Hello,

We make service robots for restaurants and sell them through dealers, who install them and look after them. The dealers are asking for a tape-guided waitress robot with two trays: a friendly female figure that brings food to the table, speaks to the guests, and goes home when one of them signals without touching it. We would build 300 a year. It is a middle-priced product, so cost matters, but guests photograph it and it must look finished from every side.

It carries 10 kg of hot food, 6 kg on the upper tray and 4 kg on the lower. Each tray should measure at least 330 x 230 mm over its rim, with the rims between 700 and 1,150 mm above the floor. A dish 170 mm tall must fit on the lower one. The figure should stand between 1.4 and 1.8 m tall, be no wider than 600 mm, and turn round inside a 1 m circle. Two people lift it out of a van, so 50 kg is the limit.

Floors are tiled, often freshly mopped, with dips of up to 3 mm. Some restaurants have a 5 degree ramp, and it may have to stand across it. It should travel at 0.6 m/s, stop within 0.3 m when the stop button is pressed, and halt for people and chairs ahead. One charge of a 24 V battery must last an 8 hour shift. Our dealers already lay 30 mm magnetic tape and 13.56 MHz floor cards; the tape sensor has to run 20 to 30 mm above the floor.

A dealer's technician must reach the battery and fuses with ordinary hand tools, without taking the figure apart.

We have a general workshop for metal, plastics, paint and electronics, and the usual subcontractors for mouldings, castings, springs and circuit boards.

Regards

**Design reasoning**

The awkward load is the food. It rides at arm's length, ahead of a narrow figure, at table height. With the trays at their places, 6 kg acts 220 mm and 4 kg 254 mm ahead of the middle. Everything else has to balance that, stay within 600 mm and still turn in a metre.

## Turning inside a metre

A figure on legs would leave no room for a drive, so she wears a floor-length dress. It is 525 mm wide at its fullest, with its hem 25 mm off the floor. Under it lies a round steel base plate, 490 mm across and 6 mm thick. At about 7 kg it is also useful ballast.

Two driven wheels steer by their difference in speed. If I put them at the back, 160 mm behind the middle, the lower tray's corner sweeps a circle of 1.14 m. With the axle under the middle the same corner sweeps 0.84 m. So the axle goes in the middle, with two swivel casters in front and two behind. The trunk leans back to bring the trays closer, and the battery sits behind the axle.

## Keeping both wheels on a tiled floor

Six wheels don't all touch an uneven floor. If the drive wheels were bolted rigidly to the plate, a 3 mm dip could leave one spinning. Each drive therefore hangs on its own 6 mm steel arm. The arm is welded to a pivot bar that turns in two bronze bushes, so one wheel's movement doesn't reach the other.

A coil spring presses each arm down with about 44 N. It acts 193 mm from the pivot and the wheel 125 mm, which gives 68 N. The drive's own weight brings the wheel to about 103 N. The rate at the wheel is 3 N/mm, so a 3 mm dip costs 9 N. The travel is 13 mm down and 11 mm up; the ends of the ramp ask for 7.4 mm. The pivot lies only 42 mm above the floor, so a newton of braking unloads the wheel by 42/125, a third of a newton.

I aim at 40 kg, but the pieces add up to about 44, so I calculate with 54 kg laden. On 5 degrees the weight pulls 46 N and rolling adds about 15 N. A 60 W motor at 3,000 rpm gives 0.19 N m. Through a 25:1 gearhead that passes nearly two thirds of it, each wheel gets 3 N m. On a 127 mm wheel that is 47 N, or 94 N for the pair, against 61 N. The gearhead's bearings are rated at 400 N radial. The controller holds the wheels to 100 rpm, which is 0.67 m/s.

Each motor has a spring-applied brake of 0.1 N m. The two hold 0.1 x 25 x 2 / 0.0635 = 79 N without current. The rotors, seen through the gears, act like another 32 kg. Brakes and rolling drag then slow the robot at 94 / 86 = 1.1 m/s², which takes 0.20 m from full speed, plus the brakes' closing time.

## Holding ten kilos at arm's length

Moving arms would need a motor of more than 20 N m at each shoulder, and nothing in the job uses the movement. A column from the base to the trays would pierce the front of the dress. So the arms are fixed, and a bent steel tube inside each does the work: 18 mm across, 2.5 mm wall, S355. Trays and tray frame put about 72 N on each tube, 311 mm ahead of the shoulder. That is 22 N m, or 54 MPa in the upper arm.

Both tubes sit in a slit steel block on a 30 mm square spine. At its top, 333 mm behind the load, the spine carries about 48 N m, or 24 MPa. Cross bolts keep the tubes in while the hands are levelled; then M8 pinch bolts clamp them. From the spine the load runs through a waist plate, four leaning posts, two decks on aluminium pillars and the base plate.

The trays hang between two folded steel struts on 25 x 5 mm aluminium rails. The space above the lower tray's mat is 193 mm between the hands and 157 mm under them, or about 135 mm where their leads hang.

## A dress that comes off

At 300 a year, injection tools for panels this size won't pay. The skirt parts, sleeves, forearms and trays are formed from ABS sheet over plugs and then trimmed. That asks for open shapes without undercuts, so the blue part of the dress divides at its widest line and the arms along their middle plane. Trunk and head are closed shapes, so they are rotomoulded in nylon, which leaves no glued seam down the chest. Small curved trims are printed. The chassis is mostly laser-cut sheet, sawn tube and turned bar.

Apron and waistband hang from the waist plate on bonded lugs. Each white side panel has two screws into a steel ring and two magnets. A door low at the back, with four screws, opens onto the battery, and the fuse rail faces it. A smaller hatch with two screws reaches the waist connector.

## Senses and wiring

The tape sensor's underside runs 25.5 mm above the floor. The card reader sits behind the axle. Two ultrasonic sensors under the upper tray switch at 0.6 m, about 0.55 m ahead of the lower tray's edge. An infrared sensor looks out low through the apron. A speaker behind holes in the belly talks to the guests. A no-touch switch on the left strut takes the guest's signal, and a pad under the upper tray notices that the dish has gone.

There are two stop buttons. The one on the back is within reach of staff but not of a guest in front, so a second sits on the right strut, in an aluminium box like the no-touch switch's. Either opens a loop that drops the motor relay, turns off the bridges and closes both brakes without the processor. Leads from the drives have slack for the swing. Cables rise through grommets to a 19-pole connector at the waist, and from there to small plugs at neck and shoulders.

Assembly runs upward: casters, drives, battery, decks, mast, trunk, dress, arms, head, trays. With the back's stop button, main switch and charging socket connected loose, and a bridge in the waist plug for the strut's button, the chassis can be driven on tape before any shell goes on.

## What holds and what doesn't

- Height 1,595 mm (1,400 to 1,800), width 525 mm (at most 600), turning circle 0.84 m (at most 1): met as drawn.
- Mass about 44 kg against 50: met on the estimate, to be weighed. The wider base, its ballast, the contact edges, the stronger brakes and any larger battery called for below must fit within the 5.5 kg left.
- Trays 416 x 300 and 368 x 264 mm, rims at 1,036 and 826 mm, against 330 x 230 and 700 to 1,150 mm: met. A 170 mm dish fits on the lower one between the hands, if it is no wider than about 175 mm and so clears the sensor lead at the right hand; under the hands it doesn't. For a wider one the lead has to be moved.
- Payload: tubes and spine hold it at rest, with 54 MPa against 355 and 24 against 235. The 4 mm waist plate under the spine's weld, and fatigue at the welds, have to be worked out. Full trays tip forward by about 1 degree as tubes, spine and waist plate flex; to be measured. The trays are ABS, which softens at about 95 °C and, bare, would take on the heat of the dish. So a mat of silicone foam, 5 mm thick, is stuck into each. Under a dish at 120 °C, 95 above the room, the mat's share against tray and air is 0.071 / (0.071 + 0.017 + 0.1), or 36 °C, which leaves the ABS at 84 °C. Hotter dishes, the pad below and the hot tray's creep under 6 kg have to be tested. One straight from the oven, at 200 °C, would by the same sum bring the ABS to 134 °C: missed. Until a better mat is found, it must cool first.
- Speed 0.67 m/s against 0.6, and 3 mm dips against 13 mm of travel: met on the level. On the ramp the speed is missed: the controller keeps to half of it. From full speed downhill the brakes would need 0.67² / (2 x 48 / 86) = 0.40 m. They must be stronger, without tipping full trays forward.
- Ramp: met when dry, missed when wet. Dry, at a friction of 0.5, even the 160 N left on the drive wheels at the ramp's foot give 80 N of grip, and the motors push 94 N, against 61 N. Wet tile at a friction of 0.3 gives 0.3 x 206 = 62 N of grip against 61 N, which is no margin, and at the foot only 48 N. To be tested wet; until then the ramp must be kept dry. The wheels need tyres with more grip on wet tile, to be found by trial, since stronger springs would unload the casters.
- Standing across the ramp: missed as soon as somebody pushes. Full, 530 N x sin 5° x 0.5 m = 23 N m, against 324 N on the casters x 0.11 m = 36 N m. That holds while nobody pushes, with 13 N m to spare. Empty, with its mass about 0.4 m up, it has less: 226 N x 0.11 m - 432 N x sin 5° x 0.4 m = 10 N m, a push of 8 N at the shoulder.
- Stopping within 0.3 m: met by calculation if the brakes close within 0.14 s, as 0.20 m is already taken; to be tested, also on wet tile.
- Halting for people and chairs: ahead, to be tested; at the sides and back, missed. Nothing watches there, and there is no bumper; contact shows only in the motor current. Soft contact edges round trays and hem must open the stop loop; their section has to be worked out with the wider dress, and how hard they hit has to be measured.
- Eight hours: driving without a break takes about 23 W for the motors, 17 W for relay and brakes and 20 W for the electronics, and 480 Wh / 60 W is just 8 hours. Aged to 80 % of its capacity, the battery lasts only 6.4. Standing at tables helps. To be tested; if the pauses don't make up the difference, a larger battery must go in.
- Tape height, 25.5 mm within 20 to 30, and access to the battery and the fuses, behind one door with four screws: met. Reading floor cards from 26 mm at full speed: to be tested. The circuit boards need the dress off, so the controller's 2 A fuse stands with the others on the rail, which is 196 mm long to take it.
- Speech and the touch-free signal: provided for, to be tested in a noisy room.
- Finished from every side: closed all round, but ten screws show on the dress; to be judged on the first robot.
- Cost: not costed; parts and labour at 300 a year have to be priced before release.

One weak spot is my own trade. Weight on the drive wheels is weight off the casters, so a side push of about 20 N at the shoulder makes the empty robot lean on its springs. A child pushes harder. Casters moved out to about 0.16 m, under a dress of up to 600 mm with its contact edge, would hold 226 x 0.16 = 36 N m, still only 29 N. So they must stand that wide, and fixed glides outside the drive wheels must catch the lean; the exact width, the ballast and the glides' height have to be worked out, and tipping tested empty across the ramp.

The model that follows doesn't have the wider base, the glides, the contact edges, the tyres for wet tile or the stronger brakes yet. All of them must be in before release.

design.py (build123d, millimetres) builds the pieces and their assembly, and ends with product, the parts list, where each made piece names the folder of its shop programs. Its other words: bodies: what moves as one, the first standing still; joins: how the copies of a body hold; joints: a tree, each at 0 in the pose drawn; stops: copies that meet at the end of a range; couples: gears, screws, belts and cables; rolls: how it runs on the floor; springs: their two ends; cables: drawn only; order: each copy with the way it comes from, and how far; show: about six seconds of the product at work; along: threaded on before the wire is fixed; carries: the load of its use; yearly: how many are made in a year; spec: the ratings, loads, sizes and flows of such a product; drives: what moves each axis; tools: tool points with their payload; unit: two parts of one bought reducer or screw. Part 1 of 4:

FILE: design.py
"""Tape-guided waitress robot with two trays. It faces -y; its left hand is at +x."""

import math
from functools import cache
from itertools import accumulate

from build123d import *


# ---------------------------------------------------------------- sizes of the figure
# Rows of the upright shells: height, half width, front, widest line, back, fullness in front, fullness behind, chest facet.
PARTING_Y = 18
SKIRT_ROWS = [
    (5, 250, -252, PARTING_Y, 250, 2.08, 1.92, 0),
    (90, 258, -260, PARTING_Y, 258, 2.08, 1.92, 0),
    (190, 259, -261, PARTING_Y, 259, 2.08, 1.92, 0),
    (380, 245, -250, PARTING_Y, 254, 2.06, 1.94, 0),
    (520, 222, -224, PARTING_Y, 240, 2.02, 1.98, 0),
    (680, 184, -173, PARTING_Y, 213, 2, 2.05, 0),
    (820, 144, -114, PARTING_Y, 173, 2, 2.2, 0),
    (900, 121, -77, PARTING_Y, 146, 2, 2.35, 0),
    (965, 106, -47, PARTING_Y, 124, 2, 2.5, 0),
    (1005, 103, -33, PARTING_Y, 120, 2, 2.55, 0),
    (1060, 109, -28, PARTING_Y, 127, 2, 2.55, 0),
]
SKIRT_WALL, HEM = 3.5, 25
LAP = 0.2  # where the white panels lap over apron and waistband
MAGNET, KEEPER, MAGNET_HOLE, MAGNETS_AT = (12, 4), (24, 1.5), 15, ((-14, 620), (50, 812))  # hold a white panel to apron and waistband, at (y, z)
LUG, LUG_LEAN, LUG_SCREW, LUGS_Y = (16, 32, 30), 15, 24, (0, 50)  # hang apron and waistband from the waist plate: width, foot, leg
WHITE = -LAP - SKIRT_WALL  # the outside of these panels, as an inset
BAND_STEP = 4.6  # the waistband laps over the trunk
NECK_Y, NECK_D, NECK_Z = 108, 72, 1362
NECK_ROW = (NECK_D / 2, NECK_Y - NECK_D / 2, NECK_Y, NECK_Y + NECK_D / 2, 2, 2, 0)
TRUNK_ROWS = [(z, w - BAND_STEP, f + BAND_STEP, m, b - BAND_STEP, *rest) for z, w, f, m, b, *rest in SKIRT_ROWS[-4:-1]] + [
    (1060, 103, -24, PARTING_Y, 120, 2, 2.5, 0),
    (1105, 113, -25, 36, 136, 2.5, 2.5, 0.5),
    (1160, 125, -31, 62, 158, 3.2, 2.35, 1),
    (1203, 134, -34, 76, 173, 3.4, 2.2, 1),
    (1237, 139, -30, 81, 180, 3.1, 2.2, 1),
    (1266, 139, -13, 83, 180, 2.6, 2.2, 0.7),
    (1288, 132, 10, 86, 176, 2.2, 2.1, 0.3),
    (1310, 100, 36, 95, 167, 2.1, 2, 0),
    (1330, 60, 61, 104, 155, 2, 2, 0),
    (1346, *NECK_ROW),
    (NECK_Z + 10, *NECK_ROW),
]
TRUNK_WALL, WAIST_Z = 3.5, 925
WAIST_FOOT, WAIST_FOOT_Y, WAIST_BEVEL = (101, 88), 36, 40  # the oval on which the trunk stands, and the bevel round it
HEIGHT, CROWN = 1595, (1504, 89, 16, 113, 210)  # the head's widest row; an elliptic dome closes it
HEAD_ROWS = [
    (NECK_Z - 10, *NECK_ROW),
    (1380, *NECK_ROW),
    (1392, 41, 55, 103, 150, 2, 2, 0),
    (1405, 51, 39, 101, 161, 2, 2, 0),
    (1425, 66, 27, 104, 178, 2, 2, 0),
    (1460, 82, 19, 109, 200, 2, 2, 0),
    *[(CROWN[0] + (HEIGHT - CROWN[0]) * math.sin(t), CROWN[1] * math.cos(t), CROWN[3] + (CROWN[2] - CROWN[3]) * math.cos(t), CROWN[3], CROWN[3] + (CROWN[4] - CROWN[3]) * math.cos(t), 2, 2, 0)
      for t in map(math.radians, (0, 14, 28, 42, 56, 70, 80, 87))],
]
HEAD_WALL = 3.5
VISOR_EDGE = [(0, 1512), (28, 1515), (55, 1520), (71, 1513), (76, 1495), (69, 1467), (49, 1439), (24, 1421), (0, 1416)]  # half of it, from the brow to the chin
VISOR_SUNK, VISOR_WALL, VISOR_GAP = 0.8, 2.5, 0.15

# Edges of the white panels, the apron and the waistband, as tangent arcs: (y, z) from the side, (x, z) from the front.
SEAM = [(-80, 0), (-100, 300), (-62, 640), (8, 832), (164, 994)]
BAND_LOW_Z, BAND_SIDE_Z, BAND_BACK_Z, BAND_R = 780, 1028, 1050, 260
BELLY_Z, BELLY_R, BELLY_EASE = 933, 58, 40
SEAM_GAP, PAINT_T = 0.075, 0.06  # each side of a butt seam; the coat on a shell
UPPER_HATCH, LOWER_HATCH = (190, 146, 58, 874), (230, 320, 40, 290)  # width, height, corner radius, height of the middle
HATCH_GAP, HATCH_LIP, HATCH_SCREW_IN, HATCH_HOLE = 1, 19, 11, 4.5
DOOR_TAB, DOOR_TAB_R = (44, 18, 4), 245
INSERT_HOLE, INSERT_L, INSERT_FLANGE = 5.5, 3.4, (8, 1)  # flanged M4 inserts, pressed in from behind
DOOR_FITTINGS, DOOR_FITTINGS_Z = ((-30, 22), (30, 16)), 384  # x and diameter of main switch and charging socket, in the battery door
LOW_EYES_Z, LOW_EYE_HOLE, LOW_EYE_D = (148, 173), 13.5, 11
SONAR_Z, SONAR_D, START_Z, START_D = 866, 16, 903, 19
SONAR_CUP, SONAR_RIM, SONAR_FLOOR = (22, 19), (25, 1.5), (8, 3)  # holds the sonar level in the sloping apron: outside and bore; rim and its height; depth and thickness of the floor
SPEAKER_Z, GRILLE_PITCH, GRILLE_D = 974, 7.5, 3
CHEST_HOLES, CHEST_HOLE_PITCH, CHEST_HOLES_AT = 4, 9.5, (78, 1174)  # an upright row on the left breast, from its lowest (x, z)
STOP_Z, STOP_D, STOP_TILT = 1266, 22, 2
RIB_TRIM = [(15, 1083), (20, 1066), (36, 1057), (62, 1061), (92, 1073), (118, 1087), (123, 1104), (107, 1109), (66, 1094), (28, 1089)]  # on a plane turned by RIB_TURN
RIB_TURN, RIB_WALL, RIB_GAP = 55, 1.5, 0.15

# Arms. Rows of a limb: a point on the inside of its bend, one on the outside, and its half thickness.
SHOULDER, ARM_YAW, ARM_LEAN = (177, 77, 1247), 6.5, 15
SHOULDER_R, SHOULDER_IN, CUFF, ARM_WALL = 41, 41, 120, 2.5
SHOULDER_FORMER, CUFF_FORMER = (75, 4), (55.6, 10)  # discs on the core that the shells close on: diameter, thickness
SLEEVE_ROWS = [(-52, -41, -52, 41, 41), (-41, -41, -36, 41, 41), (-37, -42, -12, 40, 41), (-34, -44, 13, 34, 41), (-32, -47, 31, 16, 41),
               (-31, -52, 38, -12, 40), (-31, -62, 38, -45, 38), (-31, -86, 35, -84, 35), (-31, -CUFF, 31, -CUFF, 31), (-31, -CUFF - 12, 30, -CUFF - 12, 30)]
UPPER_ARM_ROWS = [(-31, -CUFF + 12, 31, -CUFF + 12, 31), (-31, -CUFF, 31, -CUFF, 31), (-29, -180, 29, -185, 29)]  # along the upper arm
FOREARM_ROWS = [(-83, -199, -32, -236, 28), (-89, -211, -42, -260, 28), (-98, -218, -67, -271, 28), (-118, -223, -112, -273, 27), (-160, -235, -160, -274, 24),
                (-195, -240, -195, -274, 23), (-235, -241, -235, -275, 31), (-280, -242, -280, -276, 37), (-325, -242, -325, -273, 35), (-346, -245, -346, -269, 27),
                (-356, -249, -356, -264, 15), (-359, -253, -359, -260, 6)]  # level and plumb from the shoulder
DRAFT = 3  # along the seams of the arms

# Trays: width, depth, corner radius, y of the middle, height of the rim.
UPPER_TRAY, LOWER_TRAY = (416, 300, 28, -220, 1036), (368, 264, 26, -254, 826)
TRAY_DEEP, TRAY_WALL, TRAY_RIM, TRAY_SLOPE = 20, 2.8, 8, 35
TRAY_MAT = (52, 12, 5)  # how much smaller than the tray, corner radius, thickness
STRUT_X, STRUT_T, STRUT_W, STRUT_LEAN, STRUT_AT = 185, 3, 62, 16, (-203, 964)  # the button box sits at STRUT_AT
STRUT_HEAD, STRUT_FOOT, STRUT_NOSE = (-335, -135, 96, 14), (-337, -171, 150, 30), 40  # front, back, inner edge of the flange, height of the side
RAIL, UPPER_RAILS, LOWER_RAILS = (352, 25, 5), (-305, -150), (-321, -187)
UPPER_SCREW_X, LOWER_SCREW_X = 105, 166  # the upper rails' screws stand inboard of the hands, where a key reaches them
BOX, BOX_T, BOX_SCREWS = (50, 86, 27), 1.5, 26  # takes a narrow 86 x 50 door-release switch
TRAY_SENSOR, TRAY_SENSOR_AT, TRAY_SENSOR_PITCH, TRAY_SENSOR_EYES = (38, 16, 12), (133, -327), 24, (9, 20)  # they look ahead; eyes: diameter, pitch
DISH_PAD, DISH_PAD_Y, LEAD_SOCKET = (120, 80, 3), -225, (10, 8, 6)  # under the upper tray's floor, between the rails
SWITCH_PLATE_T, SWITCH_WINDOW = 4, (44, 78, 1.5)
PLAYER, PLAYER_BEZEL, PLAYER_AT, PLAYER_TURN = (86, 38, 88), (72, 67, 1), (-143, -212), 16
PLAYER_FOOT, PLAYER_FEET, PLAYER_BUTTON, PLAYER_BUTTON_PITCH = (8, 1.5), (54, 20), (8, 1.5), 22
SCARF_Z = 1364

# ---------------------------------------------------------------- sizes of the chassis
BASE_D, BASE_T, BASE_Z = 490, 6, 66
BASE_TOP = BASE_Z + BASE_T
WELLS = [(18, 70, -31, 31), (58, 200, -47, 47), (160, 212, -68, 68), (160, 174, 0, 92)]  # for brake, motor, wheel and the arm's tail: inner side, outer side, front, back
FRONT_CASTER, REAR_CASTER = (96, -181), (130, 160)  # as far out as they swivel within the skirt; with full trays all stay down on a slope of 7 degrees
CASTER_D, CASTER_TRAIL, CASTER_PITCH, CASTER_PLATE_T = 50, 17, 38, 2.5
WHEEL_D, WHEEL_W, TRACK, HUB_D = 127, 32, 380, 107
AXLE_Z = WHEEL_D / 2
GEAR_FACE, GEAR_SQUARE, GEAR_OFFSET, GEAR_CIRCLE, GEAR_BOSS, GEAR_RATIO = 164, 80, 15, 94, 34, 25  # an 80 mm gearhead: four M5 on 94
GEAR_SHAFT, GEAR_SHOULDER, SHAFT_THREAD = (11.97, 35.5), (15, 4), (5, 13)  # diameter and length; the wheel sits on this shaft
GEAR_L, MOTOR, BRAKE, ENCODER = 42, (68, 60), (52, 26), (36, 14)  # one behind the other: diameter and length
MOTOR_END, BRAKE_END = GEAR_L + MOTOR[1], GEAR_L + MOTOR[1] + BRAKE[1]
HUB_X, HUB_L, HUB_BORE, HUB_BOSS, HUB_WEB, HUB_RIM = GEAR_FACE + GEAR_SHOULDER[1], 32, 12, 24, 8, 6
KEY, KEY_AT, KEYSEAT, KEYWAY, END_WASHER_T = (4, 4, 20), 22, 2.5, 1.8, 1.5  # DIN 6885 A
# Each swing arm is welded to a bar of its own that turns in two bushes, so each wheel follows the floor by itself, on its own spring and between its own stops.
# The bars lie low, so that a newton of braking takes only a third of a newton off the wheel.
ARM_T, ARM_NOSE, PIVOT, DROOP, BUMP = 6, 12, (-125, 42), 6, 5  # the travel in degrees: 13 mm down and 11 up, where a ramp of 5 degrees asks 7.4
BAR_D, JOURNAL_D, BAR_PLAY = 12, 9.95, 0.2
PIVOT_X, PIVOT_SPAN = 113, 130  # a bar's middle, and the room between its two blocks
PIVOT_BLOCK, PIVOT_SCREW_PITCH, PIVOT_THREAD = (40, 38, 12), 26, (5, 12)  # width, height, thickness
BUSH_SEAT, BUSH_D, BUSH_FLANGE = 14, 14.03, 2  # r7 in H7
SPRING_AT, SPRING_SEAT, GUIDE_L = (138, 68), 104.5, 80
SEAT, SEAT_T, SEAT_SLOT, SEAT_SCREW_AT = (40, 42, 31), 5, (25, 11), (10, 23)  # the angle that a spring stands on: width, foot, leg
SPRING_D, SPRING_WIRE, SPRING_COILS, SPRING_FREE, CAP_FLANGE = 27, 2, 8, 78, 3  # 44 N as fitted: with the drive's weight, 100 N on each wheel, and 80 N at a ramp's foot
SPRING_L = BASE_TOP + GUIDE_L - CAP_FLANGE - SPRING_SEAT
BUFFER_D, CAP_D, CAP_NOSE_D = 24, 28, 17
RING_Z, RING, RING_TURNS, RING_FOOT = 105, (252.5, 4, 20), (66, 114, 246, 294), 22  # outer radius, thickness, height; degrees from the front
SKIRT_SCREWS, SKIRT_SPACER, SKIRT_WASHER = (74, 136.5), (12, 4.2, 6), (12, 4.3, 1)  # in front the apron lies on the ring; behind, spacers stand for it
MAT_T, MAT_SQUEEZED, BATTERY_PLAY = 5, 3.5, 0.5  # the straps draw the pack down into a foam mat
PACK_SOCKET, PACK_SOCKET_X, PACK_SOCKET_IN = (16, 16, 8), (-8, 14), 15  # keyed, on top: one for the load, one for the charger
BATTERY, BATTERY_Y, STRAP_Y, STRAP = (175, 166, 125), 130, (100, 160), (20, 1.5, 22)  # the pack lifts over the door's sill; strap: width, thickness, foot
BRACKET_T, TAPPED_BRACKET_T, BATTERY_STOP_X, STOP_FOOT = 2, 3, 45, 16
GUIDE_Y, READER_Y, FLOOR_SENSOR_Z, SENSOR_PITCH, SENSOR_FOOT = -182, 100, 38, 44, 18
LOW_SENSOR_Y, LOW_SENSOR_PITCH = -234, 36
PILLAR_AT, PILLAR_D, STUD_L, DECK_Z, DECK_T, TOP_DECK_Z, TOP_DECK_T = (168, 124), 14, 25, 295, 2, 400, 3
DECK_TOP, MAST_Z, WAIST_T = DECK_Z + DECK_T, TOP_DECK_Z + TOP_DECK_T, 4
DECK_HOLES, TOP_DECK_HOLES, BASE_HOLE = [(0, 8), (125, 8), (-125, 8)], [(100, 45), (-100, 45)], (0, -147)
DECK_GROMMET, BASE_GROMMET, EYE_GROMMET, BOX_GROMMET, WAIST_GROMMET = 32, 15, 12, 12, 12  # the diameters of their holes
DRIVER, DRIVER_AT = (120, 100, 1.6), (-68, -62)
CONTROLLER, CONTROLLER_AT = (140, 100, 1.6), (0, -32)
VOICE, VOICE_AT, DRIP_COVER, DRIP_AT, DRIP_SPACER = (60, 40, 1.6), (0, 58), (170, 200, 2), (0, -4), 45
BOARD_LIFT, BOARD_MARGIN, BOARD_R, EYE_BOARD_R = 12, 5, 3, 6
DRIVER_PLUGS = {"power": (0, 30), "left motor": (34, 30), "right motor": (-34, 30), "control": (0, -35),
                "left brake": (44, 44), "right brake": (-44, 44), "coil": (22, 44), "loop": (-32, 44)}
CONTROLLER_PLUGS = {"supply": (62, 30), "left encoder": (62, 12), "guide": (62, -7), "reader": (62, -28), "right encoder": (-62, 28), "driver": (-62, 2), "low sensor": (-62, -23),
                    "trunk": (-34, 42), "voice": (11, 42), "sonar": (28, -42), "start": (45.5, -42)}
CONVERTER_AT, CONVERTER_PITCH = (78, -62), 90
DIN_Y, DIN_Z, DIN_L, DIN_W, DIN_SCREW_X = 122, 325, 196, 35, 90  # a top-hat rail, EN 60715, on a flange of the power deck: screws, toggle and fuses face the battery door
DIN_MODULES = {"fuse": (-66, 18, 80, 60), "breaker": (-47, 18, 82, 68), "relay": (-23.5, 27, 78, 66), "loop terminal": (-1, 16, 48, 42),
               "logic fuse": (12, 8.2, 72, 52), "terminal block": (42, 50, 48, 42), "charge fuse": (72, 8.2, 72, 52), "supply fuse": (81.1, 8.2, 72, 52)}  # x, width, length across the rail, height off it
POST, FRONT_POST, REAR_POST = (20, 1.5), ((142, -100), (55, -13)), ((142, 100), (55, 77))  # square tube; foot and head
WAIST_PLATE, WAIST_PLATE_Y, WAIST_Y, WAIST_HOLE, WAIST_SCREWS = (204, 180, 80), 38, 26, 128, [(85, 25), (-85, 25), (0, 113)]
WAIST_PLUG_AT, WAIST_GROMMET_AT, SPEAKER_Y, SPEAKER_PITCH, SPEAKER_FOOT = (44, 32), (-44, 32), -14, 43, 17
SPINE, SPINE_Y, BLOCK, BLOCK_Y = (30, 2), 42, (96, 40, 30), 99
BLOCK_SLIT, PINCH_BEHIND = (2, 24), 15  # width and depth from the back; an M8 at 25 N m pinches each core, which then holds three times the 22 N m of full trays
CORE_D, CORE_WALL, CORE_LEAD, CORE_R, CORE_STUB, CORE_BOLT, CORE_DROP, CORE_REACH = 18, 2.5, 0.5, 36, 167, 155, -257, -332
COLLAR_T, COLLAR_CABLE, SHOULDER_HOLE, LIMB_PLUG_D, NECK_PLUG_Y = 2, 17, 50, 8, 16  # arms and head each plug in at an M8 socket
POST_D, PALM_POSTS, WRIST_CABLE_Y = 10, (-255, -318), -228
PALM_HOLE, PALM_WASHER = 7.5, (15, 5.3, 2)  # wide holes take up the scatter of the bent cores
SPIGOT_BORE, SPIGOT_H, SPIGOT_FLOOR, NECK_SCREW_Z, NECK_SCREWS = 66.5, 30, 4, 8, (60, 180, 300)
EYE_BOARD, EYE_Z, EYE_BRACKET_Y, EYE_PITCH, EYE_SPACER, EYE_FOOT = (104, 44, 1.6), 1484, 82, 32, 25, (22, 16)

HEAD_FLANGE_Z, FOOT_FLANGE_Z = (tray[4] - TRAY_DEEP - SEAM_GAP - RAIL[2] for tray in (UPPER_TRAY, LOWER_TRAY))  # the tops of a strut's flanges
PALM_POST_L = HEAD_FLANGE_Z - STRUT_T - (SHOULDER[2] + CORE_DROP - CORE_D / 2 - 1)
SIDES, CORNERS = (1, -1), [(1, -1), (-1, -1), (1, 1), (-1, 1)]
ON_BASE, HANGING = (Align.CENTER, Align.CENTER, Align.MIN), (Align.CENTER, Align.CENTER, Align.MAX)
WASHERS, LOCK_WASHER = {4: (9, 4.3, 0.8), 5: (10, 5.3, 1)}, (9, 5.4, 1.8)  # ISO 7089; a wedge-locking pair for M5
EDGE_BREAK = 0.3  # milled on both faces of base plate and tray rails, which are too long to tumble
PITCH = {3: 0.5, 4: 0.7, 5: 0.8, 6: 1, 8: 1.25}


# ---------------------------------------------------------------- sculpted bodies
def even(rows, count, spans):
    """Rows at even steps, on curves that pass through the given ones without overshoot. spans: the distance between two rows."""
    steps = [spans(a, b) for a, b in zip(rows, rows[1:])]
    rates = [[(v - u) / h for u, v in zip(a, b)] for a, b, h in zip(rows, rows[1:], steps)]
    slopes = [rates[0], *([2 * p * q / (p + q) if p * q > 0 else 0 for p, q in zip(a, b)] for a, b in zip(rates, rates[1:])), rates[-1]]
    starts, out = [0, *accumulate(steps)], []
    for i in range(count):
        s = i * starts[-1] / (count - 1)
        k = max(j for j in range(len(steps)) if starts[j] <= s)
        t, h = (s - starts[k]) / steps[k], steps[k]
        out.append([(1 + 2 * t) * (1 - t) ** 2 * a + t * (1 - t) ** 2 * h * p + t * t * (3 - 2 * t) * b + t * t * (t - 1) * h * q
                    for a, b, p, q in zip(rows[k], rows[k + 1], slopes[k], slopes[k + 1])])
    return out


def upright_rings(rows, count, around):
    """Level rings of points through the rows of an upright shell."""
    rings = []
    for z, half, front, mid, back, full_front, full_back, facet in even(rows, count, lambda a, b: math.hypot(b[0] - a[0], b[1] - a[1])):
        ring = []
        for k in range(around):
            turn = math.tau * (k / around + 3 / 8)
            u, v = math.cos(turn), math.sin(turn)
            n = full_back if v > 0 else full_front
            size = (abs(u) ** n + abs(v) ** n) ** (1 / n)
            size += facet * ((size ** 24 + max(0.74 * abs(u) - 0.58 * v, 0) ** 24) ** (1 / 24) - size)
            ring.append(Vector(half * u / size, mid + (back - mid if v > 0 else mid - front) * v / size, z))
        rings.append(ring)
    return rings


def limb_rings(rows, count):
    """Rings of half a limb above the XY plane; below it they run on with draft to a keel, as the forming tool does."""
    rings = []
    for ax, ay, bx, by, half in even(rows, count, lambda a, b: math.dist(a[:2], b[:2]) + math.dist(a[2:4], b[2:4]) + abs(a[4] - b[4])):
        middle, across = Vector(ax + bx, ay + by) / 2, Vector(bx - ax, by - ay) / 2
        spots = [(0, -40), (1, -14), (1, -7), *((math.cos(t), half * math.sin(t)) for t in (math.pi * k / 12 for k in range(13))), (-1, -7), (-1, -14)]
        rings.append([middle + across * u * (1 - math.tan(math.radians(DRAFT)) * z / max(across.length, half)) + Vector(0, 0, z) for u, z in spots])
    return rings


def skin(rings, inset=0.0, keel=False):
    """The solid through the rings, or through the surface that lies inset within them."""
    last, wires = len(rings) - 1, []
    girth = rings[last // 3]
    spacing = [0, *accumulate((b - a).length for a, b in zip(girth, girth[1:] + girth[:1]))]
    for i, ring in enumerate(rings):
        before, after, middle = rings[max(i - 1, 0)], rings[min(i + 1, last)], sum(ring, Vector()) / len(ring)
        normals = [(ring[(j + 1) % len(ring)] - ring[j - 1]).cross(after[j] - before[j]).normalized() for j in range(len(ring))]
        outward = math.copysign(1, sum(n.dot(p - middle) for n, p in zip(normals, ring)))
        points = [p - n * outward * inset for p, n in zip(ring, normals)]
        if i in (0, last):  # the two ends stay flat
            axis = (ring[0] - middle).cross(ring[len(ring) // 4] - middle).normalized()
            crown = points[6:-5] if keel else points
            level = sum(p.dot(axis) for p in crown) / len(crown)
            points = [p - axis * (p.dot(axis) - level) for p in points]
        if keel:
            wires.append(Wire([Edge.make_spline(points[1:], parameters=spacing[1:-1]), Edge.make_line(points[-1], points[0]), Edge.make_line(points[0], points[1])]))
        else:
            wires.append(Wire([Edge.make_spline(points, periodic=True, parameters=spacing)]))
    return Solid.make_loft(wires)


@cache
def skirt_body(inset=0.0):
    return skin(upright_rings(SKIRT_ROWS, 30, 24), inset)


@cache
def trunk_body(inset=0.0):
    return skin(upright_rings(TRUNK_ROWS, 48, 48), inset)


@cache
def head_body(inset=0.0):
    return skin(upright_rings(HEAD_ROWS, 36, 24), inset)


@cache
def sleeve_body(inset=0.0):
    return skin(limb_rings(SLEEVE_ROWS, 24), inset, keel=True)


def leaned(y, z):
    """A point given level and plumb from the shoulder, in the upper arm's axes."""
    return tuple(Vector(y, z).rotate(Axis.Z, ARM_LEAN))[:2]


@cache
def forearm_body(inset=0.0):
    return skin(limb_rings(UPPER_ARM_ROWS + [(*leaned(*r[:2]), *leaned(*r[2:4]), r[4]) for r in FOREARM_ROWS], 48), inset, keel=True)


def arm_frame(side):
    """At the shoulder, x square to the arm's plane, z up."""
    return Pos(side * SHOULDER[0], *SHOULDER[1:]) * Rot(0, 0, -side * ARM_YAW)


# ---------------------------------------------------------------- skirt
def on_body(body, ray):
    """Where the ray leaves a sculpted body; z points out of its wall."""
    point, normal = max(outer_face(body).find_intersection_points(ray), key=lambda hit: hit[0].dot(ray.direction))
    normal *= math.copysign(1, normal.dot(ray.direction))
    return Plane(point, x_dir=Vector(0, 0, 1).cross(normal), z_dir=normal).location


def outer_face(body):
    return (body.faces() - body.faces().filter_by(GeomType.PLANE))[0]


def seat(body, place, radii, pick=max):
    """The place moved along its z until a flat ring of those radii lies on the body: max from outside, min from inside."""
    plane = Plane(place)
    rays = [Axis(plane.from_local_coords(Vector(r, 0).rotate(Axis.Z, turn)), plane.z_dir) for r in radii for turn in range(0, 360, 30)]
    return place * Pos(0, 0, pick(plane.to_local_coords(on_body(body, ray).position).Z for ray in rays))


def radial(turn, r, z, y=0.0):
    """z points away from an upright axis, turn degrees from the front toward +x."""
    return Pos(0, y, z) * Rot(0, 0, turn) * Rot(90, 0, 0) * Pos(0, 0, r)


def on_apron(z):
    return on_body(skirt_body(), Axis((0, 0, z), (0, -1, 0)))


def level_on_apron(z):
    """On the apron, with z pointing straight ahead."""
    return Pos(on_apron(z).position) * Rot(90, 0, 0)


def behind_seam():
    """The side view of the white panels."""
    with BuildSketch() as side:
        with BuildLine():
            arc = ThreePointArc(*SEAM[:3])
            for end in SEAM[3:]:
                arc = TangentArc(arc @ 1, end, tangent=arc % 1)
            Polyline(SEAM[-1], (300, SEAM[-1][1]), (300, SEAM[0][1]), SEAM[0])
        make_face()
    return Plane.YZ * side.sketch


def belly_notch():
    """The front view of the dip in the apron's top edge."""
    with BuildSketch() as notch:
        with Locations((0, BELLY_Z + BELLY_R)):
            Circle(BELLY_R)
            Rectangle(2 * (BELLY_R + BELLY_EASE), 70, align=(Align.CENTER, Align.MIN))
        with Locations(*[(side * (BELLY_R + BELLY_EASE), BELLY_Z + BELLY_R) for side in SIDES]):
            Circle(BELLY_EASE, mode=Mode.SUBTRACT)
    return notch.sketch


def hatch_outline(hatch, grow=0.0):
    width, height, radius, z = hatch
    with BuildSketch() as outline:
        with Locations((0, z)):
            RectangleRounded(width + 2 * grow, height + 2 * grow, radius + grow)
    return outline.sketch


def band_top():
    """The back view of all above the waistband."""
    with BuildSketch() as above:
        with Locations((0, BAND_BACK_Z)):
            Rectangle(280, 120)
        with Locations((0, BAND_BACK_Z - BAND_R)):
            Circle(BAND_R, mode=Mode.SUBTRACT)
    return above.sketch


@cache
def skirt_shell(inset=0.0):
    with BuildPart() as shell:
        add(skirt_body(inset))
        with Locations((0, 0, HEM)):
            Box(600, 600, BAND_BACK_Z + 2 - HEM, align=ON_BASE, mode=Mode.INTERSECT)
        add(skirt_body(inset + SKIRT_WALL), mode=Mode.SUBTRACT)
    return shell.part


def bore(place, d, reach=12):
    """The room of a hole through a thin wall."""
    return Solid.make_cylinder(d / 2, 2 * reach, Plane(place).offset(-reach))


@cache
def magnet_places():
    """Against the inside of the white panels: on each side first the one at the apron, then the one at the waistband."""
    return [seat(skirt_body(-LAP), on_body(skirt_body(), Axis((0, y, z), (side, 0, 0))), (MAGNET[0] / 2,), min) for side in SIDES for y, z in MAGNETS_AT]


def keeper_place(magnet):
    """Behind a magnet's hole, bonded to the blue wall."""
    wall = (magnet.inverse() * seat(skirt_body(SKIRT_WALL), magnet, (KEEPER[0] / 2,), min)).position.Z
    return magnet * Pos(0, 0, min(wall, -MAGNET[1]) - KEEPER[1])


@cache
def apron_holes():
    level = [(level_on_apron(z), LOW_EYE_HOLE) for z in LOW_EYES_Z] + [(level_on_apron(SONAR_Z), SONAR_CUP[0] + 0.2)]
    return level + [(on_apron(START_Z), START_D + 0.2)] + [(place, MAGNET_HOLE) for place in magnet_places()[::2]]


@cache
def waistband_holes():
    return [(place, INSERT_HOLE) for place in hatch_screws(UPPER_HATCH)] + [(place, MAGNET_HOLE) for place in magnet_places()[1::2]]


@cache
def skirt_screws():
    """On the white panels: first the two in the lap, then the two behind."""
    return [seat(skirt_body(WHITE), radial(side * turn, RING[0], RING_Z), (2.3, SKIRT_WASHER[0] / 2)) for turn in SKIRT_SCREWS for side in SIDES]


def make_apron():
    with BuildPart() as apron:
        add(skirt_shell())
        with Locations((0, PARTING_Y - SEAM_GAP, 0)):
            Box(600, 400, BAND_SIDE_Z, align=(Align.CENTER, Align.MAX, Align.MIN), mode=Mode.INTERSECT)
        extrude(Plane.XZ * belly_notch(), 150, dir=(0, -1, 0), mode=Mode.SUBTRACT)
        add([bore(place, d) for place, d in apron_holes()] + [bore(place, 4.5) for place in skirt_screws()[:2]], mode=Mode.SUBTRACT)
    return apron.part


def make_waistband():
    with BuildPart() as band:
        add(skirt_shell())
        with Locations((0, PARTING_Y + SEAM_GAP, BAND_LOW_Z)):
            Box(600, 400, 300, align=(Align.CENTER, Align.MIN, Align.MIN), mode=Mode.INTERSECT)
        extrude(Plane.XZ * band_top(), 200, dir=(0, 1, 0), mode=Mode.SUBTRACT)
        extrude(Plane.XZ * hatch_outline(UPPER_HATCH, -HATCH_LIP), 200, dir=(0, 1, 0), mode=Mode.SUBTRACT)
        add([bore(place, d) for place, d in waistband_holes()], mode=Mode.SUBTRACT)
    return band.part


def make_sonar_cup():
    """z points ahead; its rim lies on the apron's slope."""
    (outer, inner), (rim, high), (depth, floor) = SONAR_CUP, SONAR_RIM, SONAR_FLOOR
    wall = Plane(level_on_apron(SONAR_Z).inverse() * on_apron(SONAR_Z)).offset(SEAM_GAP)
    with BuildPart() as cup:
        Cylinder(rim / 2, rim)
        split(bisect_by=wall, keep=Keep.TOP)
        Cylinder(outer / 2, 2 * (depth + floor))
        split(bisect_by=wall.offset(high), keep=Keep.BOTTOM)
        chamfer(cup.edges().sort_by(Axis.Z)[0], 0.5)
        with Locations((0, 0, -depth)):
            Cylinder(inner / 2, rim, align=ON_BASE, mode=Mode.SUBTRACT)
        Hole((SONAR_D + 0.4) / 2)
    return cup.part


def make_skirt_lug():
    """The foot lies on z = 0 and reaches along +y; the leg's outer face leans away from the x axis."""
    (width, foot, leg), t, lean = LUG, BRACKET_T, math.radians(LUG_LEAN)
    corner = Vector(t / 2 * (1 - math.sin(lean)) / math.cos(lean), t / 2)
    with BuildPart() as lug:
        extrude(Plane.YZ * folded([(foot, t / 2), corner, corner + Vector(0, leg).rotate(Axis.Z, LUG_LEAN)], t), width / 2, both=True)
        fillet(lug.edges().filter_by(Axis.Z).group_by(Axis.Y)[-1], 3)
        with Locations((0, LUG_SCREW)):
            Hole(5.5 / 2)
    return lug.part


def lug_place(side, y):
    """Its foot under the waist plate, its leg down the inside of the blue wall."""
    top, inside = WAIST_Z - WAIST_T, skirt_body(SKIRT_WALL)
    wall = Plane(on_body(inside, Axis((0, y, top - LUG[2] / 2), (side, 0, 0))))
    upright = Plane(wall.origin, x_dir=wall.x_dir, z_dir=(wall.z_dir.X, wall.z_dir.Y, 0)).location
    leg = Plane(seat(inside, upright * Rot(-LUG_LEAN, 0, 0), (LUG[0] / 2 + 0.3,), min))
    return Plane(leg.origin + leg.y_dir * (top - leg.origin.Z) / leg.y_dir.Z, x_dir=-leg.x_dir, z_dir=(0, 0, -1)).location


@cache
def lug_places():
    """First the apron's two, then the waistband's."""
    return [lug_place(side, y) for y in LUGS_Y for side in SIDES]


@cache
def make_left_skirt():
    with BuildPart() as panel:
        add(skirt_shell(WHITE))
        extrude(Pos(SEAM_GAP, 0, 0) * behind_seam(), 300, dir=(1, 0, 0), mode=Mode.INTERSECT)
        for hatch in (UPPER_HATCH, LOWER_HATCH):
            extrude(Plane.XZ * hatch_outline(hatch, HATCH_GAP), 300, dir=(0, 1, 0), mode=Mode.SUBTRACT)
        add([bore(place, 4.5) for place in skirt_screws()[::2]], mode=Mode.SUBTRACT)
    return panel.part


def make_right_skirt():
    return make_mirrored(make_left_skirt())


@cache
def hatch_screws(hatch):
    """Where the screws of a hatch sit, square to its wall."""
    width, height, radius, z = hatch
    heights = [z] if hatch == UPPER_HATCH else [z - height / 2 + 60, z + height / 2 - 60]
    return [on_body(skirt_body(WHITE), Axis((side * (width / 2 - HATCH_SCREW_IN), 0, h), (0, 1, 0))) for side in SIDES for h in heights]


@cache
def door_fittings():
    return [on_body(skirt_body(WHITE), Axis((x, 0, DOOR_FITTINGS_Z), (0, 1, 0))) for x, _ in DOOR_FITTINGS]


def hatch_holes(hatch):
    fittings = [(place, d + 0.2) for place, (_, d) in zip(door_fittings(), DOOR_FITTINGS)] if hatch == LOWER_HATCH else []
    return [(place, HATCH_HOLE) for place in hatch_screws(hatch)] + fittings


def make_hatch(hatch):
    with BuildPart() as door:
        add(skirt_shell(WHITE))
        extrude(Plane.XZ * hatch_outline(hatch), 300, dir=(0, 1, 0), mode=Mode.INTERSECT)
        add([bore(place, d) for place, d in hatch_holes(hatch)], mode=Mode.SUBTRACT)
    return door.part


def make_door_tab():
    """Curved to the skirt. The screw's hole is at the origin; the long end reaches along +x, behind the panel."""
    length, width, t = DOOR_TAB
    hinge = Axis((0, 0, -DOOR_TAB_R), (0, 1, 0))
    end = Face.make_rect(width, t, Plane((0, 0, -t / 2), x_dir=(0, 1, 0), z_dir=(1, 0, 0))).rotate(hinge, -math.degrees(width / 2 / DOOR_TAB_R))
    with BuildPart() as tab:
        revolve(end, hinge, math.degrees(length / DOOR_TAB_R))
        Hole(INSERT_HOLE / 2)
    return tab.part


def door_tab_places():
    return [place * Pos(0, 0, WHITE + LAP - 0.15) * Rot(0, 0, 180 * (place.position.X > 0)) for place in hatch_screws(LOWER_HATCH)]


# ---------------------------------------------------------------- trunk and head
def trunk_form(inset):
    """The trunk between its flats at the waist, the shoulders and the neck."""
    bevel = math.radians(WAIST_BEVEL)
    with BuildSketch(Plane.XY.offset(WAIST_Z + inset)) as plan:
        Polygon(*[tuple((arm_frame(side) * Pos(-side * (SHOULDER_IN + COLLAR_T + inset), side * y, 0)).position)[:2] for side in SIDES for y in (-200, 200)], align=None)
    with BuildPart() as form:
        extrude(plan.sketch, NECK_Z - WAIST_Z - 2 * inset, dir=(0, 0, 1))
        add(trunk_body(inset), mode=Mode.INTERSECT)
        for rise in (-10, 450):
            with BuildSketch(Plane.XY.offset(WAIST_Z + rise)):
                with Locations((0, WAIST_FOOT_Y)):
                    Ellipse(*(half + (rise * math.sin(bevel) - inset) / math.cos(bevel) for half in WAIST_FOOT))
        loft(ruled=True, mode=Mode.INTERSECT)
    return form.part


@cache
def trunk_holes():
    """Place, diameter and depth of each hole."""
    front = on_body(trunk_body(), Axis((0, 0, SPEAKER_Z), (0, -1, 0))).position.Y
    grille = [(0, 0)] + [(k * GRILLE_PITCH * math.cos(t), k * GRILLE_PITCH * math.sin(t)) for k in (1, 2, 3) for t in (math.tau * (i + 0.5) / (6 * k) for i in range(6 * k))]
    holes = [(Pos(x, front - 14, SPEAKER_Z + z) * Rot(90, 0, 0), GRILLE_D, 30) for x, z in grille]
    holes += [(on_body(trunk_body(), Axis((CHEST_HOLES_AT[0], 50, CHEST_HOLES_AT[1] + k * CHEST_HOLE_PITCH), (0, -1, 0))), GRILLE_D, 6) for k in range(CHEST_HOLES)]
    holes += [(arm_frame(side) * Pos(-side * (SHOULDER_IN + COLLAR_T), 0, 0) * Rot(0, side * 90, 0), SHOULDER_HOLE, 8) for side in SIDES]
    holes += [(Pos(0, WAIST_Y, WAIST_Z) * Rot(180, 0, 0), WAIST_HOLE, 8), (Pos(0, NECK_Y, NECK_Z), SPIGOT_BORE, SPIGOT_H), (stop_button_place(), STOP_D + 0.3, 8)]
    return holes + [(Pos(x, y, WAIST_Z) * Rot(180, 0, 0), INSERT_HOLE, 6) for x, y in WAIST_SCREWS]


@cache
def stop_button_place():
    """Tilted so that its bezel sits evenly on the curve of the back."""
    return on_body(trunk_body(), Axis((0, NECK_Y, STOP_Z), (0, 1, 0))) * Rot(-STOP_TILT, 0, 0)


@cache
def neck_screws(way):
    """Three radial screws above (1) or below (-1) the neck's seam, under the scarf."""
    return [seat(head_body() if way > 0 else trunk_body(), radial(turn, NECK_D / 2, NECK_Z + way * NECK_SCREW_Z, NECK_Y), (1.7, 2.9)) for turn in NECK_SCREWS]


def make_trunk():
    with BuildPart() as trunk:
        add(trunk_form(0))
        add(trunk_form(TRUNK_WALL), mode=Mode.SUBTRACT)
        add([Solid.make_cylinder(d / 2, depth + 2, Plane(place).offset(-depth)) for place, d, depth in trunk_holes()], mode=Mode.SUBTRACT)
        add([bore(place, 3.4, 6) for place in neck_screws(-1)], mode=Mode.SUBTRACT)
    return trunk.part


def visor_outline(grow=0.0):
    """The visor from the front: pairs of tangent arcs through the points of its edge."""
    points = [Vector(p) for p in VISOR_EDGE] + [Vector(-x, z) for x, z in VISOR_EDGE[-2:0:-1]]
    ways = [((points[(k + 1) % len(points)] - p).normalized() + (p - points[k - 1]).normalized()).normalized() for k, p in enumerate(points)]
    points = [p + way.rotate(Axis.Z, 90) * grow for p, way in zip(points, ways)]
    arcs = []
    for a, u, b, v in zip(points, ways, points[1:] + points[:1], ways[1:] + ways[:1]):
        along, bend = (b - a).dot(u + v), 2 * (1 - u.dot(v))
        lead = (math.sqrt(along ** 2 + bend * (b - a).length ** 2) - along) / bend
        joint = (a + u * lead + b - v * lead) / 2
        arcs += [Edge.make_tangent_arc(a, u, joint), Edge.make_tangent_arc(b, -v, joint)]
    return Face(Wire(arcs))


def above_neck(inset):
    return Solid.make_box(300, 300, 300, Plane((-150, -30, NECK_Z + inset)))


def make_head():
    with BuildPart() as head:
        add(head_body() & above_neck(0))
        add(head_body(HEAD_WALL) & above_neck(HEAD_WALL), mode=Mode.SUBTRACT)
        extrude(Plane.XZ * visor_outline(), NECK_Y - 15, dir=(0, 1, 0), mode=Mode.SUBTRACT)
        with Locations((0, NECK_Y, NECK_Z)):
            Cylinder(SPIGOT_BORE / 2, 2 * SPIGOT_H, mode=Mode.SUBTRACT)
        add([bore(place, 3.4, 6) for place in neck_screws(1)], mode=Mode.SUBTRACT)
    return head.part


def make_visor():
    with BuildPart() as visor:
        extrude(Plane.XZ * visor_outline(-VISOR_GAP), NECK_Y - 15, dir=(0, 1, 0))
        add(head_body(VISOR_SUNK), mode=Mode.INTERSECT)
        add(head_body(VISOR_SUNK + VISOR_WALL), mode=Mode.SUBTRACT)
    return visor.part


def rib_plane():
    """Square to the way in which the left rib trim goes on."""
    return Plane((0, 0, 0), x_dir=Vector(1, 0, 0).rotate(Axis.Z, RIB_TURN), z_dir=Vector(0, -1, 0).rotate(Axis.Z, RIB_TURN))


def rib_outline():
    with BuildSketch(rib_plane()) as outline:
        with BuildLine():
            Spline(*RIB_TRIM, periodic=True)
        make_face()
    return outline.sketch


@cache
def make_left_rib_trim():
    with BuildPart() as trim:
        extrude(rib_outline(), 150, dir=rib_plane().z_dir)
        add(trunk_body(-RIB_WALL - RIB_GAP), mode=Mode.INTERSECT)
        add(trunk_body(-RIB_GAP), mode=Mode.SUBTRACT)
    return trim.part


def make_right_rib_trim():
    return make_mirrored(make_left_rib_trim())


# ---------------------------------------------------------------- arms
@cache
def make_sleeve_front():
    """x runs from the trunk outward, y up the arm."""
    with BuildPart() as half:
        add(sleeve_body())
        with Locations((SEAM_GAP - SHOULDER_IN, SEAM_GAP - CUFF, SEAM_GAP)):
            Box(120, 200, 60, align=Align.MIN, mode=Mode.INTERSECT)
        add(sleeve_body(ARM_WALL), mode=Mode.SUBTRACT)
    return half.part


def make_sleeve_back():
    return make_mirrored(make_sleeve_front(), Plane.XY)


def forearm_holes():
    """Half holes on the seam, for the two palm posts and the cable: place and diameter."""
    spots = [(y, CORE_DROP + 8, -90, POST_D + 0.2) for y in PALM_POSTS] + [(WRIST_CABLE_Y, CORE_DROP - 8, 90, 12)]
    return [(Rot(0, 0, ARM_LEAN) * Pos(y, z, 0) * Rot(turn, 0, 0) * Pos(0, 0, 8), d) for y, z, turn, d in spots]


@cache
def make_forearm_left():
    """y runs up the upper arm, x backward; the half on the robot's left."""
    with BuildPart() as half:
        add(forearm_body())
        with Locations((60, -SEAM_GAP - CUFF, SEAM_GAP)):
            Box(400, 300, 60, align=(Align.MAX, Align.MAX, Align.MIN), mode=Mode.INTERSECT)
        add(forearm_body(ARM_WALL), mode=Mode.SUBTRACT)
        add([bore(place, d, 10) for place, d in forearm_holes()], mode=Mode.SUBTRACT)
    return half.part


def make_forearm_right():
    return make_mirrored(make_forearm_left(), Plane.XY)


def sleeve_place(side):
    return arm_frame(side) * Rot(-ARM_LEAN, 0, 0) * Rot(0, 0, 90 - 90 * side) * Rot(90, 0, 0)


def forearm_place(side):
    return arm_frame(side) * Rot(-ARM_LEAN, 0, 0) * Plane.YZ.location


# ---------------------------------------------------------------- trays
def tray_form(tray, inset):
    """The dished part of a tray, seen from outside; z = 0 is its underside."""
    width, depth, radius = tray[:3]
    slope = math.radians(TRAY_SLOPE)
    edge = TRAY_RIM + (TRAY_DEEP - TRAY_WALL) * math.tan(slope) + inset * math.tan(math.pi / 4 - slope / 2)
    with BuildPart() as dish:
        with BuildSketch(Plane.XY.offset(inset)):
            RectangleRounded(width - 2 * edge, depth - 2 * edge, radius + 6 - edge)
        extrude(amount=TRAY_DEEP + 6 - inset, taper=-TRAY_SLOPE)
        fillet(dish.edges().group_by(Axis.Z)[0], 7 - inset)
    return dish.part


def make_tray_mat(tray):
    """It lies on the flat of the tray's floor."""
    less, radius, t = TRAY_MAT
    return plate(rounded(tray[0] - less, tray[1] - less, radius), t, [])


def make_tray(tray):
    with BuildPart() as made:
        with BuildSketch(Plane.XY.offset(TRAY_DEEP - TRAY_WALL)):
            RectangleRounded(*tray[:3])
        extrude(amount=TRAY_WALL)
        add(tray_form(tray, 0))
        add(tray_form(tray, TRAY_WALL), mode=Mode.SUBTRACT)
        split(bisect_by=Plane.XY.offset(TRAY_DEEP), keep=Keep.BOTTOM)
    return made.part


# ---------------------------------------------------------------- shapes that many pieces share
def half_section(points):
    """The sketch that a round piece is revolved from: (radius, z)."""
    with BuildSketch(Plane.XZ) as section:
        with BuildLine():
            Polyline(*points, close=True)
        make_face()
    return section.sketch


def turned(points):
    with BuildPart() as piece:
        revolve(half_section(points), Axis.Z)
    return piece.part


def ring(outer, inner, length):
    with BuildPart() as piece:
        Cylinder(outer / 2, length, align=ON_BASE)
        Hole(inner / 2)
    return piece.part


def tapped_hole(d, depth):
    """The room of a blind thread that goes in along -z, with its tap drill's end."""
    core, floor = (d - PITCH[d]) / 2, -depth - 4 * PITCH[d]
    return turned([(0, 0), (d / 2, 0), (d / 2, -depth), (core, -depth), (core, floor), (0, floor - 0.6 * core)])


def folded(points, t):
    """The section of a sheet of thickness t bent along these points of its middle, with an inside radius of t."""
    points = [Vector(p) for p in points]
    ways = [(b - a).normalized() for a, b in zip(points, points[1:])]
    across = [way.rotate(Axis.Z, 90) * t / 2 for way in ways]
    mitres = [across[0], *((a + b) / (1 + a.dot(b) / a.dot(a)) for a, b in zip(across, across[1:])), across[-1]]
    with BuildSketch() as section:
        with BuildLine():
            Polyline(*(p + m for p, m in zip(points, mitres)), *(p - m for p, m in zip(points[::-1], mitres[::-1])), close=True)
        make_face()
        for p, m, a, b in zip(points[1:], mitres[1:], ways, ways[1:]):
            left = math.copysign(1, a.cross(b).Z)
            fillet(section.vertices().sort_by_distance(p + m * left)[0], t)
            fillet(section.vertices().sort_by_distance(p - m * left)[0], 2 * t)
    return section.sketch


def angle_bracket(width, foot, height, t, foot_holes, leg_holes, leg_slots=()):
    """The foot lies on z = 0 and reaches along +y; the leg's outer face is y = 0. Holes: (x, distance from the corner, diameter)."""
    with BuildPart() as bracket:
        extrude(Plane.YZ * folded([(foot, t / 2), (t / 2, t / 2), (t / 2, height)], t), width / 2, both=True)
        fillet(bracket.edges().filter_by(Axis.Z).group_by(Axis.Y)[-1] + bracket.edges().filter_by(Axis.Y).group_by(Axis.Z)[-1], 3)
        for plane, holes, way in ((Plane.XY, foot_holes, 1), (Plane.XZ, leg_holes, -1)):
            if holes:
                with BuildSketch(plane):
                    for x, along, d in holes:
                        with Locations((x, along)):
                            Circle(d / 2)
                extrude(amount=way * t, mode=Mode.SUBTRACT)
        for x, along, d, length in leg_slots:
            with BuildSketch(Plane.XZ):
                with Locations((x, along)):
                    SlotOverall(length, d, rotation=90)
            extrude(amount=-t, mode=Mode.SUBTRACT)
    return bracket.part


def plate(outline, t, holes):
    """A flat piece on z = 0. Holes: lists of places, each with its diameter."""
    with BuildPart() as flat:
        with BuildSketch():
            add(outline)
            for spots, d in holes:
                with Locations(*spots):
                    Circle(d / 2, mode=Mode.SUBTRACT)
        extrude(amount=t)
    return flat.part


def rounded(width, depth, radius, at=(0, 0)):
    with BuildSketch() as outline:
        with Locations(at):
            RectangleRounded(width, depth, radius)
    return outline.sketch


def disc(d):
    with BuildSketch() as outline:
        Circle(d / 2)
    return outline.sketch


def corners(width, depth, at=(0, 0)):
    return [(at[0] + u * width / 2, at[1] + v * depth / 2) for u, v in CORNERS]


def board_holes(board, at=(0, 0)):
    return corners(board[0] - 2 * BOARD_MARGIN, board[1] - 2 * BOARD_MARGIN, at)


def circle_of(count, d, first=0):
    return [tuple(Vector(d / 2, 0).rotate(Axis.Z, first + 360 * k / count))[:2] for k in range(count)]


def spots(place, points, z=0.0):
    return [place * Pos(*point[:2], z) for point in points]


def flat_spots(places):
    return [tuple(place.position)[:2] for place in places]


def make_mirrored(piece, plane=Plane.YZ):
    with BuildPart() as other:
        mirror(piece, plane)
    return other.part


# ---------------------------------------------------------------- base
FLIP = Rot(0, 180, 0)
CASTERS = [(side * x, y) for x, y in (FRONT_CASTER, REAR_CASTER) for side in SIDES]
CASTER_SCREWS = [spot for at in CASTERS for spot in corners(CASTER_PITCH, CASTER_PITCH, at)]
PILLARS = corners(2 * PILLAR_AT[0], 2 * PILLAR_AT[1])
PIVOT_SCREWS = [spot for side in SIDES for spot in corners(PIVOT_SPAN + PIVOT_BLOCK[2], PIVOT_SCREW_PITCH, (side * PIVOT_X, PIVOT[0]))]
SPRINGS = [(side * SPRING_AT[0], SPRING_AT[1]) for side in SIDES]
RING_BRACKETS = [Rot(0, 0, turn) * Pos(0, -(RING[0] - RING[1] - 0.3), BASE_TOP) for turn in RING_TURNS]
RING_SCREWS = [place * Pos(0, RING_FOOT, RING[1]) for place in RING_BRACKETS]

BATTERY_STOPS = [Pos(0, BATTERY_Y - BATTERY[1] / 2 - BATTERY_PLAY, BASE_TOP) * Rot(0, 0, 180), *(Pos(side * BATTERY_STOP_X, BATTERY_Y + BATTERY[1] / 2 + BATTERY_PLAY, BASE_TOP) for side in SIDES)]
STOP_SCREWS = [place * Pos(0, STOP_FOOT, BRACKET_T) for place in BATTERY_STOPS]
STRAP_HALF, STRAP_HIGH = BATTERY[0] / 2 + BATTERY_PLAY + STRAP[1], MAT_SQUEEZED + BATTERY[2]
STRAP_SCREWS = [(side * (STRAP_HALF + STRAP[2] / 2), y) for y in STRAP_Y for side in SIDES]
SENSOR_BRACKETS = [Pos(0, GUIDE_Y, BASE_Z) * FLIP, Pos(0, READER_Y, BASE_Z) * Rot(180, 0, 0)]
SENSOR_BRACKET_SCREWS = [place * Pos(side * SENSOR_PITCH / 2, SENSOR_FOOT, BRACKET_T) for place in SENSOR_BRACKETS for side in SIDES]
LOW_BRACKET = Pos(0, LOW_SENSOR_Y, BASE_TOP)
LOW_BRACKET_SCREWS = [LOW_BRACKET * Pos(side * 9, SENSOR_FOOT, BRACKET_T) for side in SIDES]
LOW_SENSOR_Z = sum(LOW_EYES_Z) / 2


def make_base_plate():
    with BuildSketch() as outline:
        Circle(BASE_D / 2)
        with BuildSketch(mode=Mode.SUBTRACT) as wells:
            for inner, outer, front, back in WELLS:
                with Locations(*[(side * (inner + outer) / 2, (front + back) / 2) for side in SIDES]):
                    Rectangle(outer - inner, back - front)
            fillet(wells.vertices(), 4)
    return plate(outline.sketch, BASE_T, [
        (PILLARS, 6.6), (PIVOT_SCREWS, 5.5), ([BASE_HOLE], BASE_GROMMET), (SPRINGS, 8), (flat_spots(RING_SCREWS), 6), (CASTER_SCREWS + STRAP_SCREWS + flat_spots(STOP_SCREWS), 5),
        (flat_spots(SENSOR_BRACKET_SCREWS + LOW_BRACKET_SCREWS), 4)])


def make_skirt_ring():
    radius, t, height = RING
    with BuildPart() as hoop:
        Cylinder(radius, height)
        Hole(radius - t)
        add([bore(radial(side * turn, radius, 0), 4) for turn in SKIRT_SCREWS for side in SIDES], mode=Mode.SUBTRACT)
    return hoop.part


def make_ring_bracket():
    return angle_bracket(24, RING_FOOT + 11, RING_Z + RING[2] / 2 - 4 - BASE_TOP, RING[1], [(0, RING_FOOT, 6.6)], [])


def make_battery_stop():
    return angle_bracket(20, STOP_FOOT + 9, 28, BRACKET_T, [(0, STOP_FOOT, 5.5)], [])


def make_battery_strap():
    width, t, foot = STRAP
    half, top = STRAP_HALF - t / 2, STRAP_HIGH + t / 2
    with BuildPart() as strap:
        extrude(Plane.XZ * folded([(-STRAP_HALF - foot, t / 2), (-half, t / 2), (-half, top), (half, top), (half, t / 2), (STRAP_HALF + foot, t / 2)], t), width / 2, both=True)
        with Locations(*[(x, 0, t) for x, _ in STRAP_SCREWS[:2]]):
            Hole(5.5 / 2, t)
    return strap.part


def make_battery_mat():
    return plate(rounded(BATTERY[0] - 6, BATTERY[1] - 6, 5), MAT_T, [])


def make_sensor_bracket():
    """Slots set the sensor's height over the tape; its lead passes between them."""
    pair = [side * SENSOR_PITCH / 2 for side in SIDES]
    return angle_bracket(64, SENSOR_FOOT + 8, BASE_Z - FLOOR_SENSOR_Z + 11, BRACKET_T, [(x, SENSOR_FOOT, 4.5) for x in pair],
                         [(0, BASE_Z - FLOOR_SENSOR_Z, 14)], [(x, BASE_Z - FLOOR_SENSOR_Z, 4.5, 12) for x in pair])


def make_obstacle_bracket():
    middle = LOW_SENSOR_Z - BASE_TOP
    return angle_bracket(34, SENSOR_FOOT + 8, middle + 26, BRACKET_T, [(side * 9, SENSOR_FOOT, 4.5) for side in SIDES], [(0, middle + side * LOW_SENSOR_PITCH / 2, 3.4) for side in SIDES] + [(0, middle, 10)])


# ---------------------------------------------------------------- drive units
def axle(side, x):
    """On the wheels' axis, x from the middle: z points outward and y up."""
    return Plane((side * x, 0, AXLE_Z), x_dir=(0, side, 0), z_dir=(side, 0, 0)).location


def pivot(side, x):
    return Plane((side * x, *PIVOT), x_dir=(0, side, 0), z_dir=(side, 0, 0)).location


def tab_height(z, y, swing):
    """How high the plane z of a swing arm stands over y when the arm is swung."""
    return PIVOT[1] + (z - PIVOT[1]) / math.cos(math.radians(swing)) + (y - PIVOT[0]) * math.tan(math.radians(swing))


GEAR_SCREWS = [(x, y + GEAR_OFFSET) for x, y in circle_of(4, GEAR_CIRCLE, 45)]
SEATS = [Pos(side * GEAR_FACE, SPRING_AT[1], SPRING_SEAT - SEAT_T) * Rot(0, 0, 90 * side) for side in SIDES]
SEAT_SCREWS = [place * Pos(way * SEAT_SCREW_AT[0], -ARM_T, SEAT_SCREW_AT[1]) * Rot(90, 0, 0) for place in SEATS for way in SIDES]
BAR_SHOULDER, BAR_END = PIVOT_SPAN / 2 - BUSH_FLANGE - BAR_PLAY, PIVOT_SPAN / 2 + PIVOT_BLOCK[2] + 1
PIVOT_BLOCKS = [pivot(side, PIVOT_X) * Rot(0, turn, 0) * Pos(0, 0, PIVOT_SPAN / 2) for side in SIDES for turn in (0, 180)]  # on each side first the outer one
PIVOT_BLOCK_THREADS = [Pos(way * PIVOT_SCREW_PITCH / 2, BASE_Z - PIVOT[1], PIVOT_BLOCK[2] / 2) * Rot(-90, 0, 0) for way in SIDES]
BUFFER_L = round(tab_height(SPRING_SEAT - SEAT_T, SPRING_AT[1] + BUFFER_D / 2, -DROOP) - BASE_TOP, 1)
CAP_L = round(BASE_TOP + GUIDE_L - tab_height(SPRING_SEAT, SPRING_AT[1] + CAP_NOSE_D / 2 - 0.5, BUMP), 1)


def make_swing_arm():
    """The origin is on the axle; x runs backward and y up."""
    half, (py, pz) = GEAR_SQUARE / 2 + 2, (PIVOT[0], PIVOT[1] - AXLE_Z)
    tail, under = SPRING_AT[1] + SEAT[0] / 2, SPRING_SEAT - SEAT_T - AXLE_Z
    with BuildSketch() as cheek:
        with BuildLine():
            Polyline((py, pz - ARM_NOSE), (half, pz - ARM_NOSE), (half, under - 10), (tail, under), (tail, under + SEAT[2]), (half, under + SEAT[2]),
                     (-half, GEAR_OFFSET + half), (-half, pz + ARM_NOSE), (py, pz + ARM_NOSE))
            ThreePointArc((py, pz + ARM_NOSE), (py - ARM_NOSE, pz), (py, pz - ARM_NOSE))
        make_face()
        fillet(cheek.vertices().filter_by_position(Axis.X, -half, tail), 6)
    return plate(cheek.sketch, ARM_T, [
        ([(0, 0)], GEAR_BOSS + 0.2), ([(py, pz)], BAR_D + 0.2), (GEAR_SCREWS + [(SPRING_AT[1] + way * SEAT_SCREW_AT[0], under + SEAT_SCREW_AT[1]) for way in SIDES], 5.5)])


def make_spring_seat():
    with BuildPart() as angle:
        add(angle_bracket(*SEAT, SEAT_T, [], [(way * SEAT_SCREW_AT[0], SEAT_SCREW_AT[1], 5) for way in SIDES]))
        with BuildSketch():
            with Locations((0, GEAR_FACE - SPRING_AT[0])):
                SlotOverall(*SEAT_SLOT)
        extrude(amount=SEAT_T, mode=Mode.SUBTRACT)
    return angle.part


BAR_PROFILE = [(BAR_D / 2, BAR_SHOULDER), (JOURNAL_D / 2, BAR_SHOULDER), (JOURNAL_D / 2, BAR_END - 0.8), (JOURNAL_D / 2 - 0.8, BAR_END)]  # of one end


def make_pivot_bar():
    return turned([(0, -BAR_END), *((r, -z) for r, z in BAR_PROFILE[::-1]), *BAR_PROFILE, (0, BAR_END)])


def make_pivot_block():
    """The origin is on the bush's axis, in the inner face; y is up."""
    with BuildPart() as block:
        with Locations((0, BASE_Z - PIVOT[1])):
            Box(*PIVOT_BLOCK, align=(Align.CENTER, Align.MAX, Align.MIN))
        Hole(BUSH_SEAT / 2)
        chamfer(block.edges().filter_by(GeomType.CIRCLE).sort_by(Axis.Z)[0], 0.5)
        with Locations(*PIVOT_BLOCK_THREADS):
            add(tapped_hole(*PIVOT_THREAD), mode=Mode.SUBTRACT)
    return block.part


def tube_profile(outer, inner, length, edge=0.5):
    """The outside and the bore of a plain sleeve with broken edges, each from z = 0 up."""
    return [[(d / 2 + way * edge, 0), (d / 2, edge), (d / 2, length - edge), (d / 2 + way * edge, length)] for d, way in ((outer, -1), (inner, 1))]


def revolved(outside, inside):
    return turned(outside + inside[::-1])


CAP_PROFILE = ([(CAP_D / 2, 0), (CAP_D / 2, CAP_FLANGE), (CAP_NOSE_D / 2, CAP_FLANGE), (CAP_NOSE_D / 2, CAP_L - 0.5), (CAP_NOSE_D / 2 - 0.5, CAP_L)], [(5.1, 0), (5.1, CAP_L)])


def make_spring_cap():
    return revolved(*CAP_PROFILE)


def make_spring():
    return ring(SPRING_D, SPRING_D - 2 * SPRING_WIRE, SPRING_L)
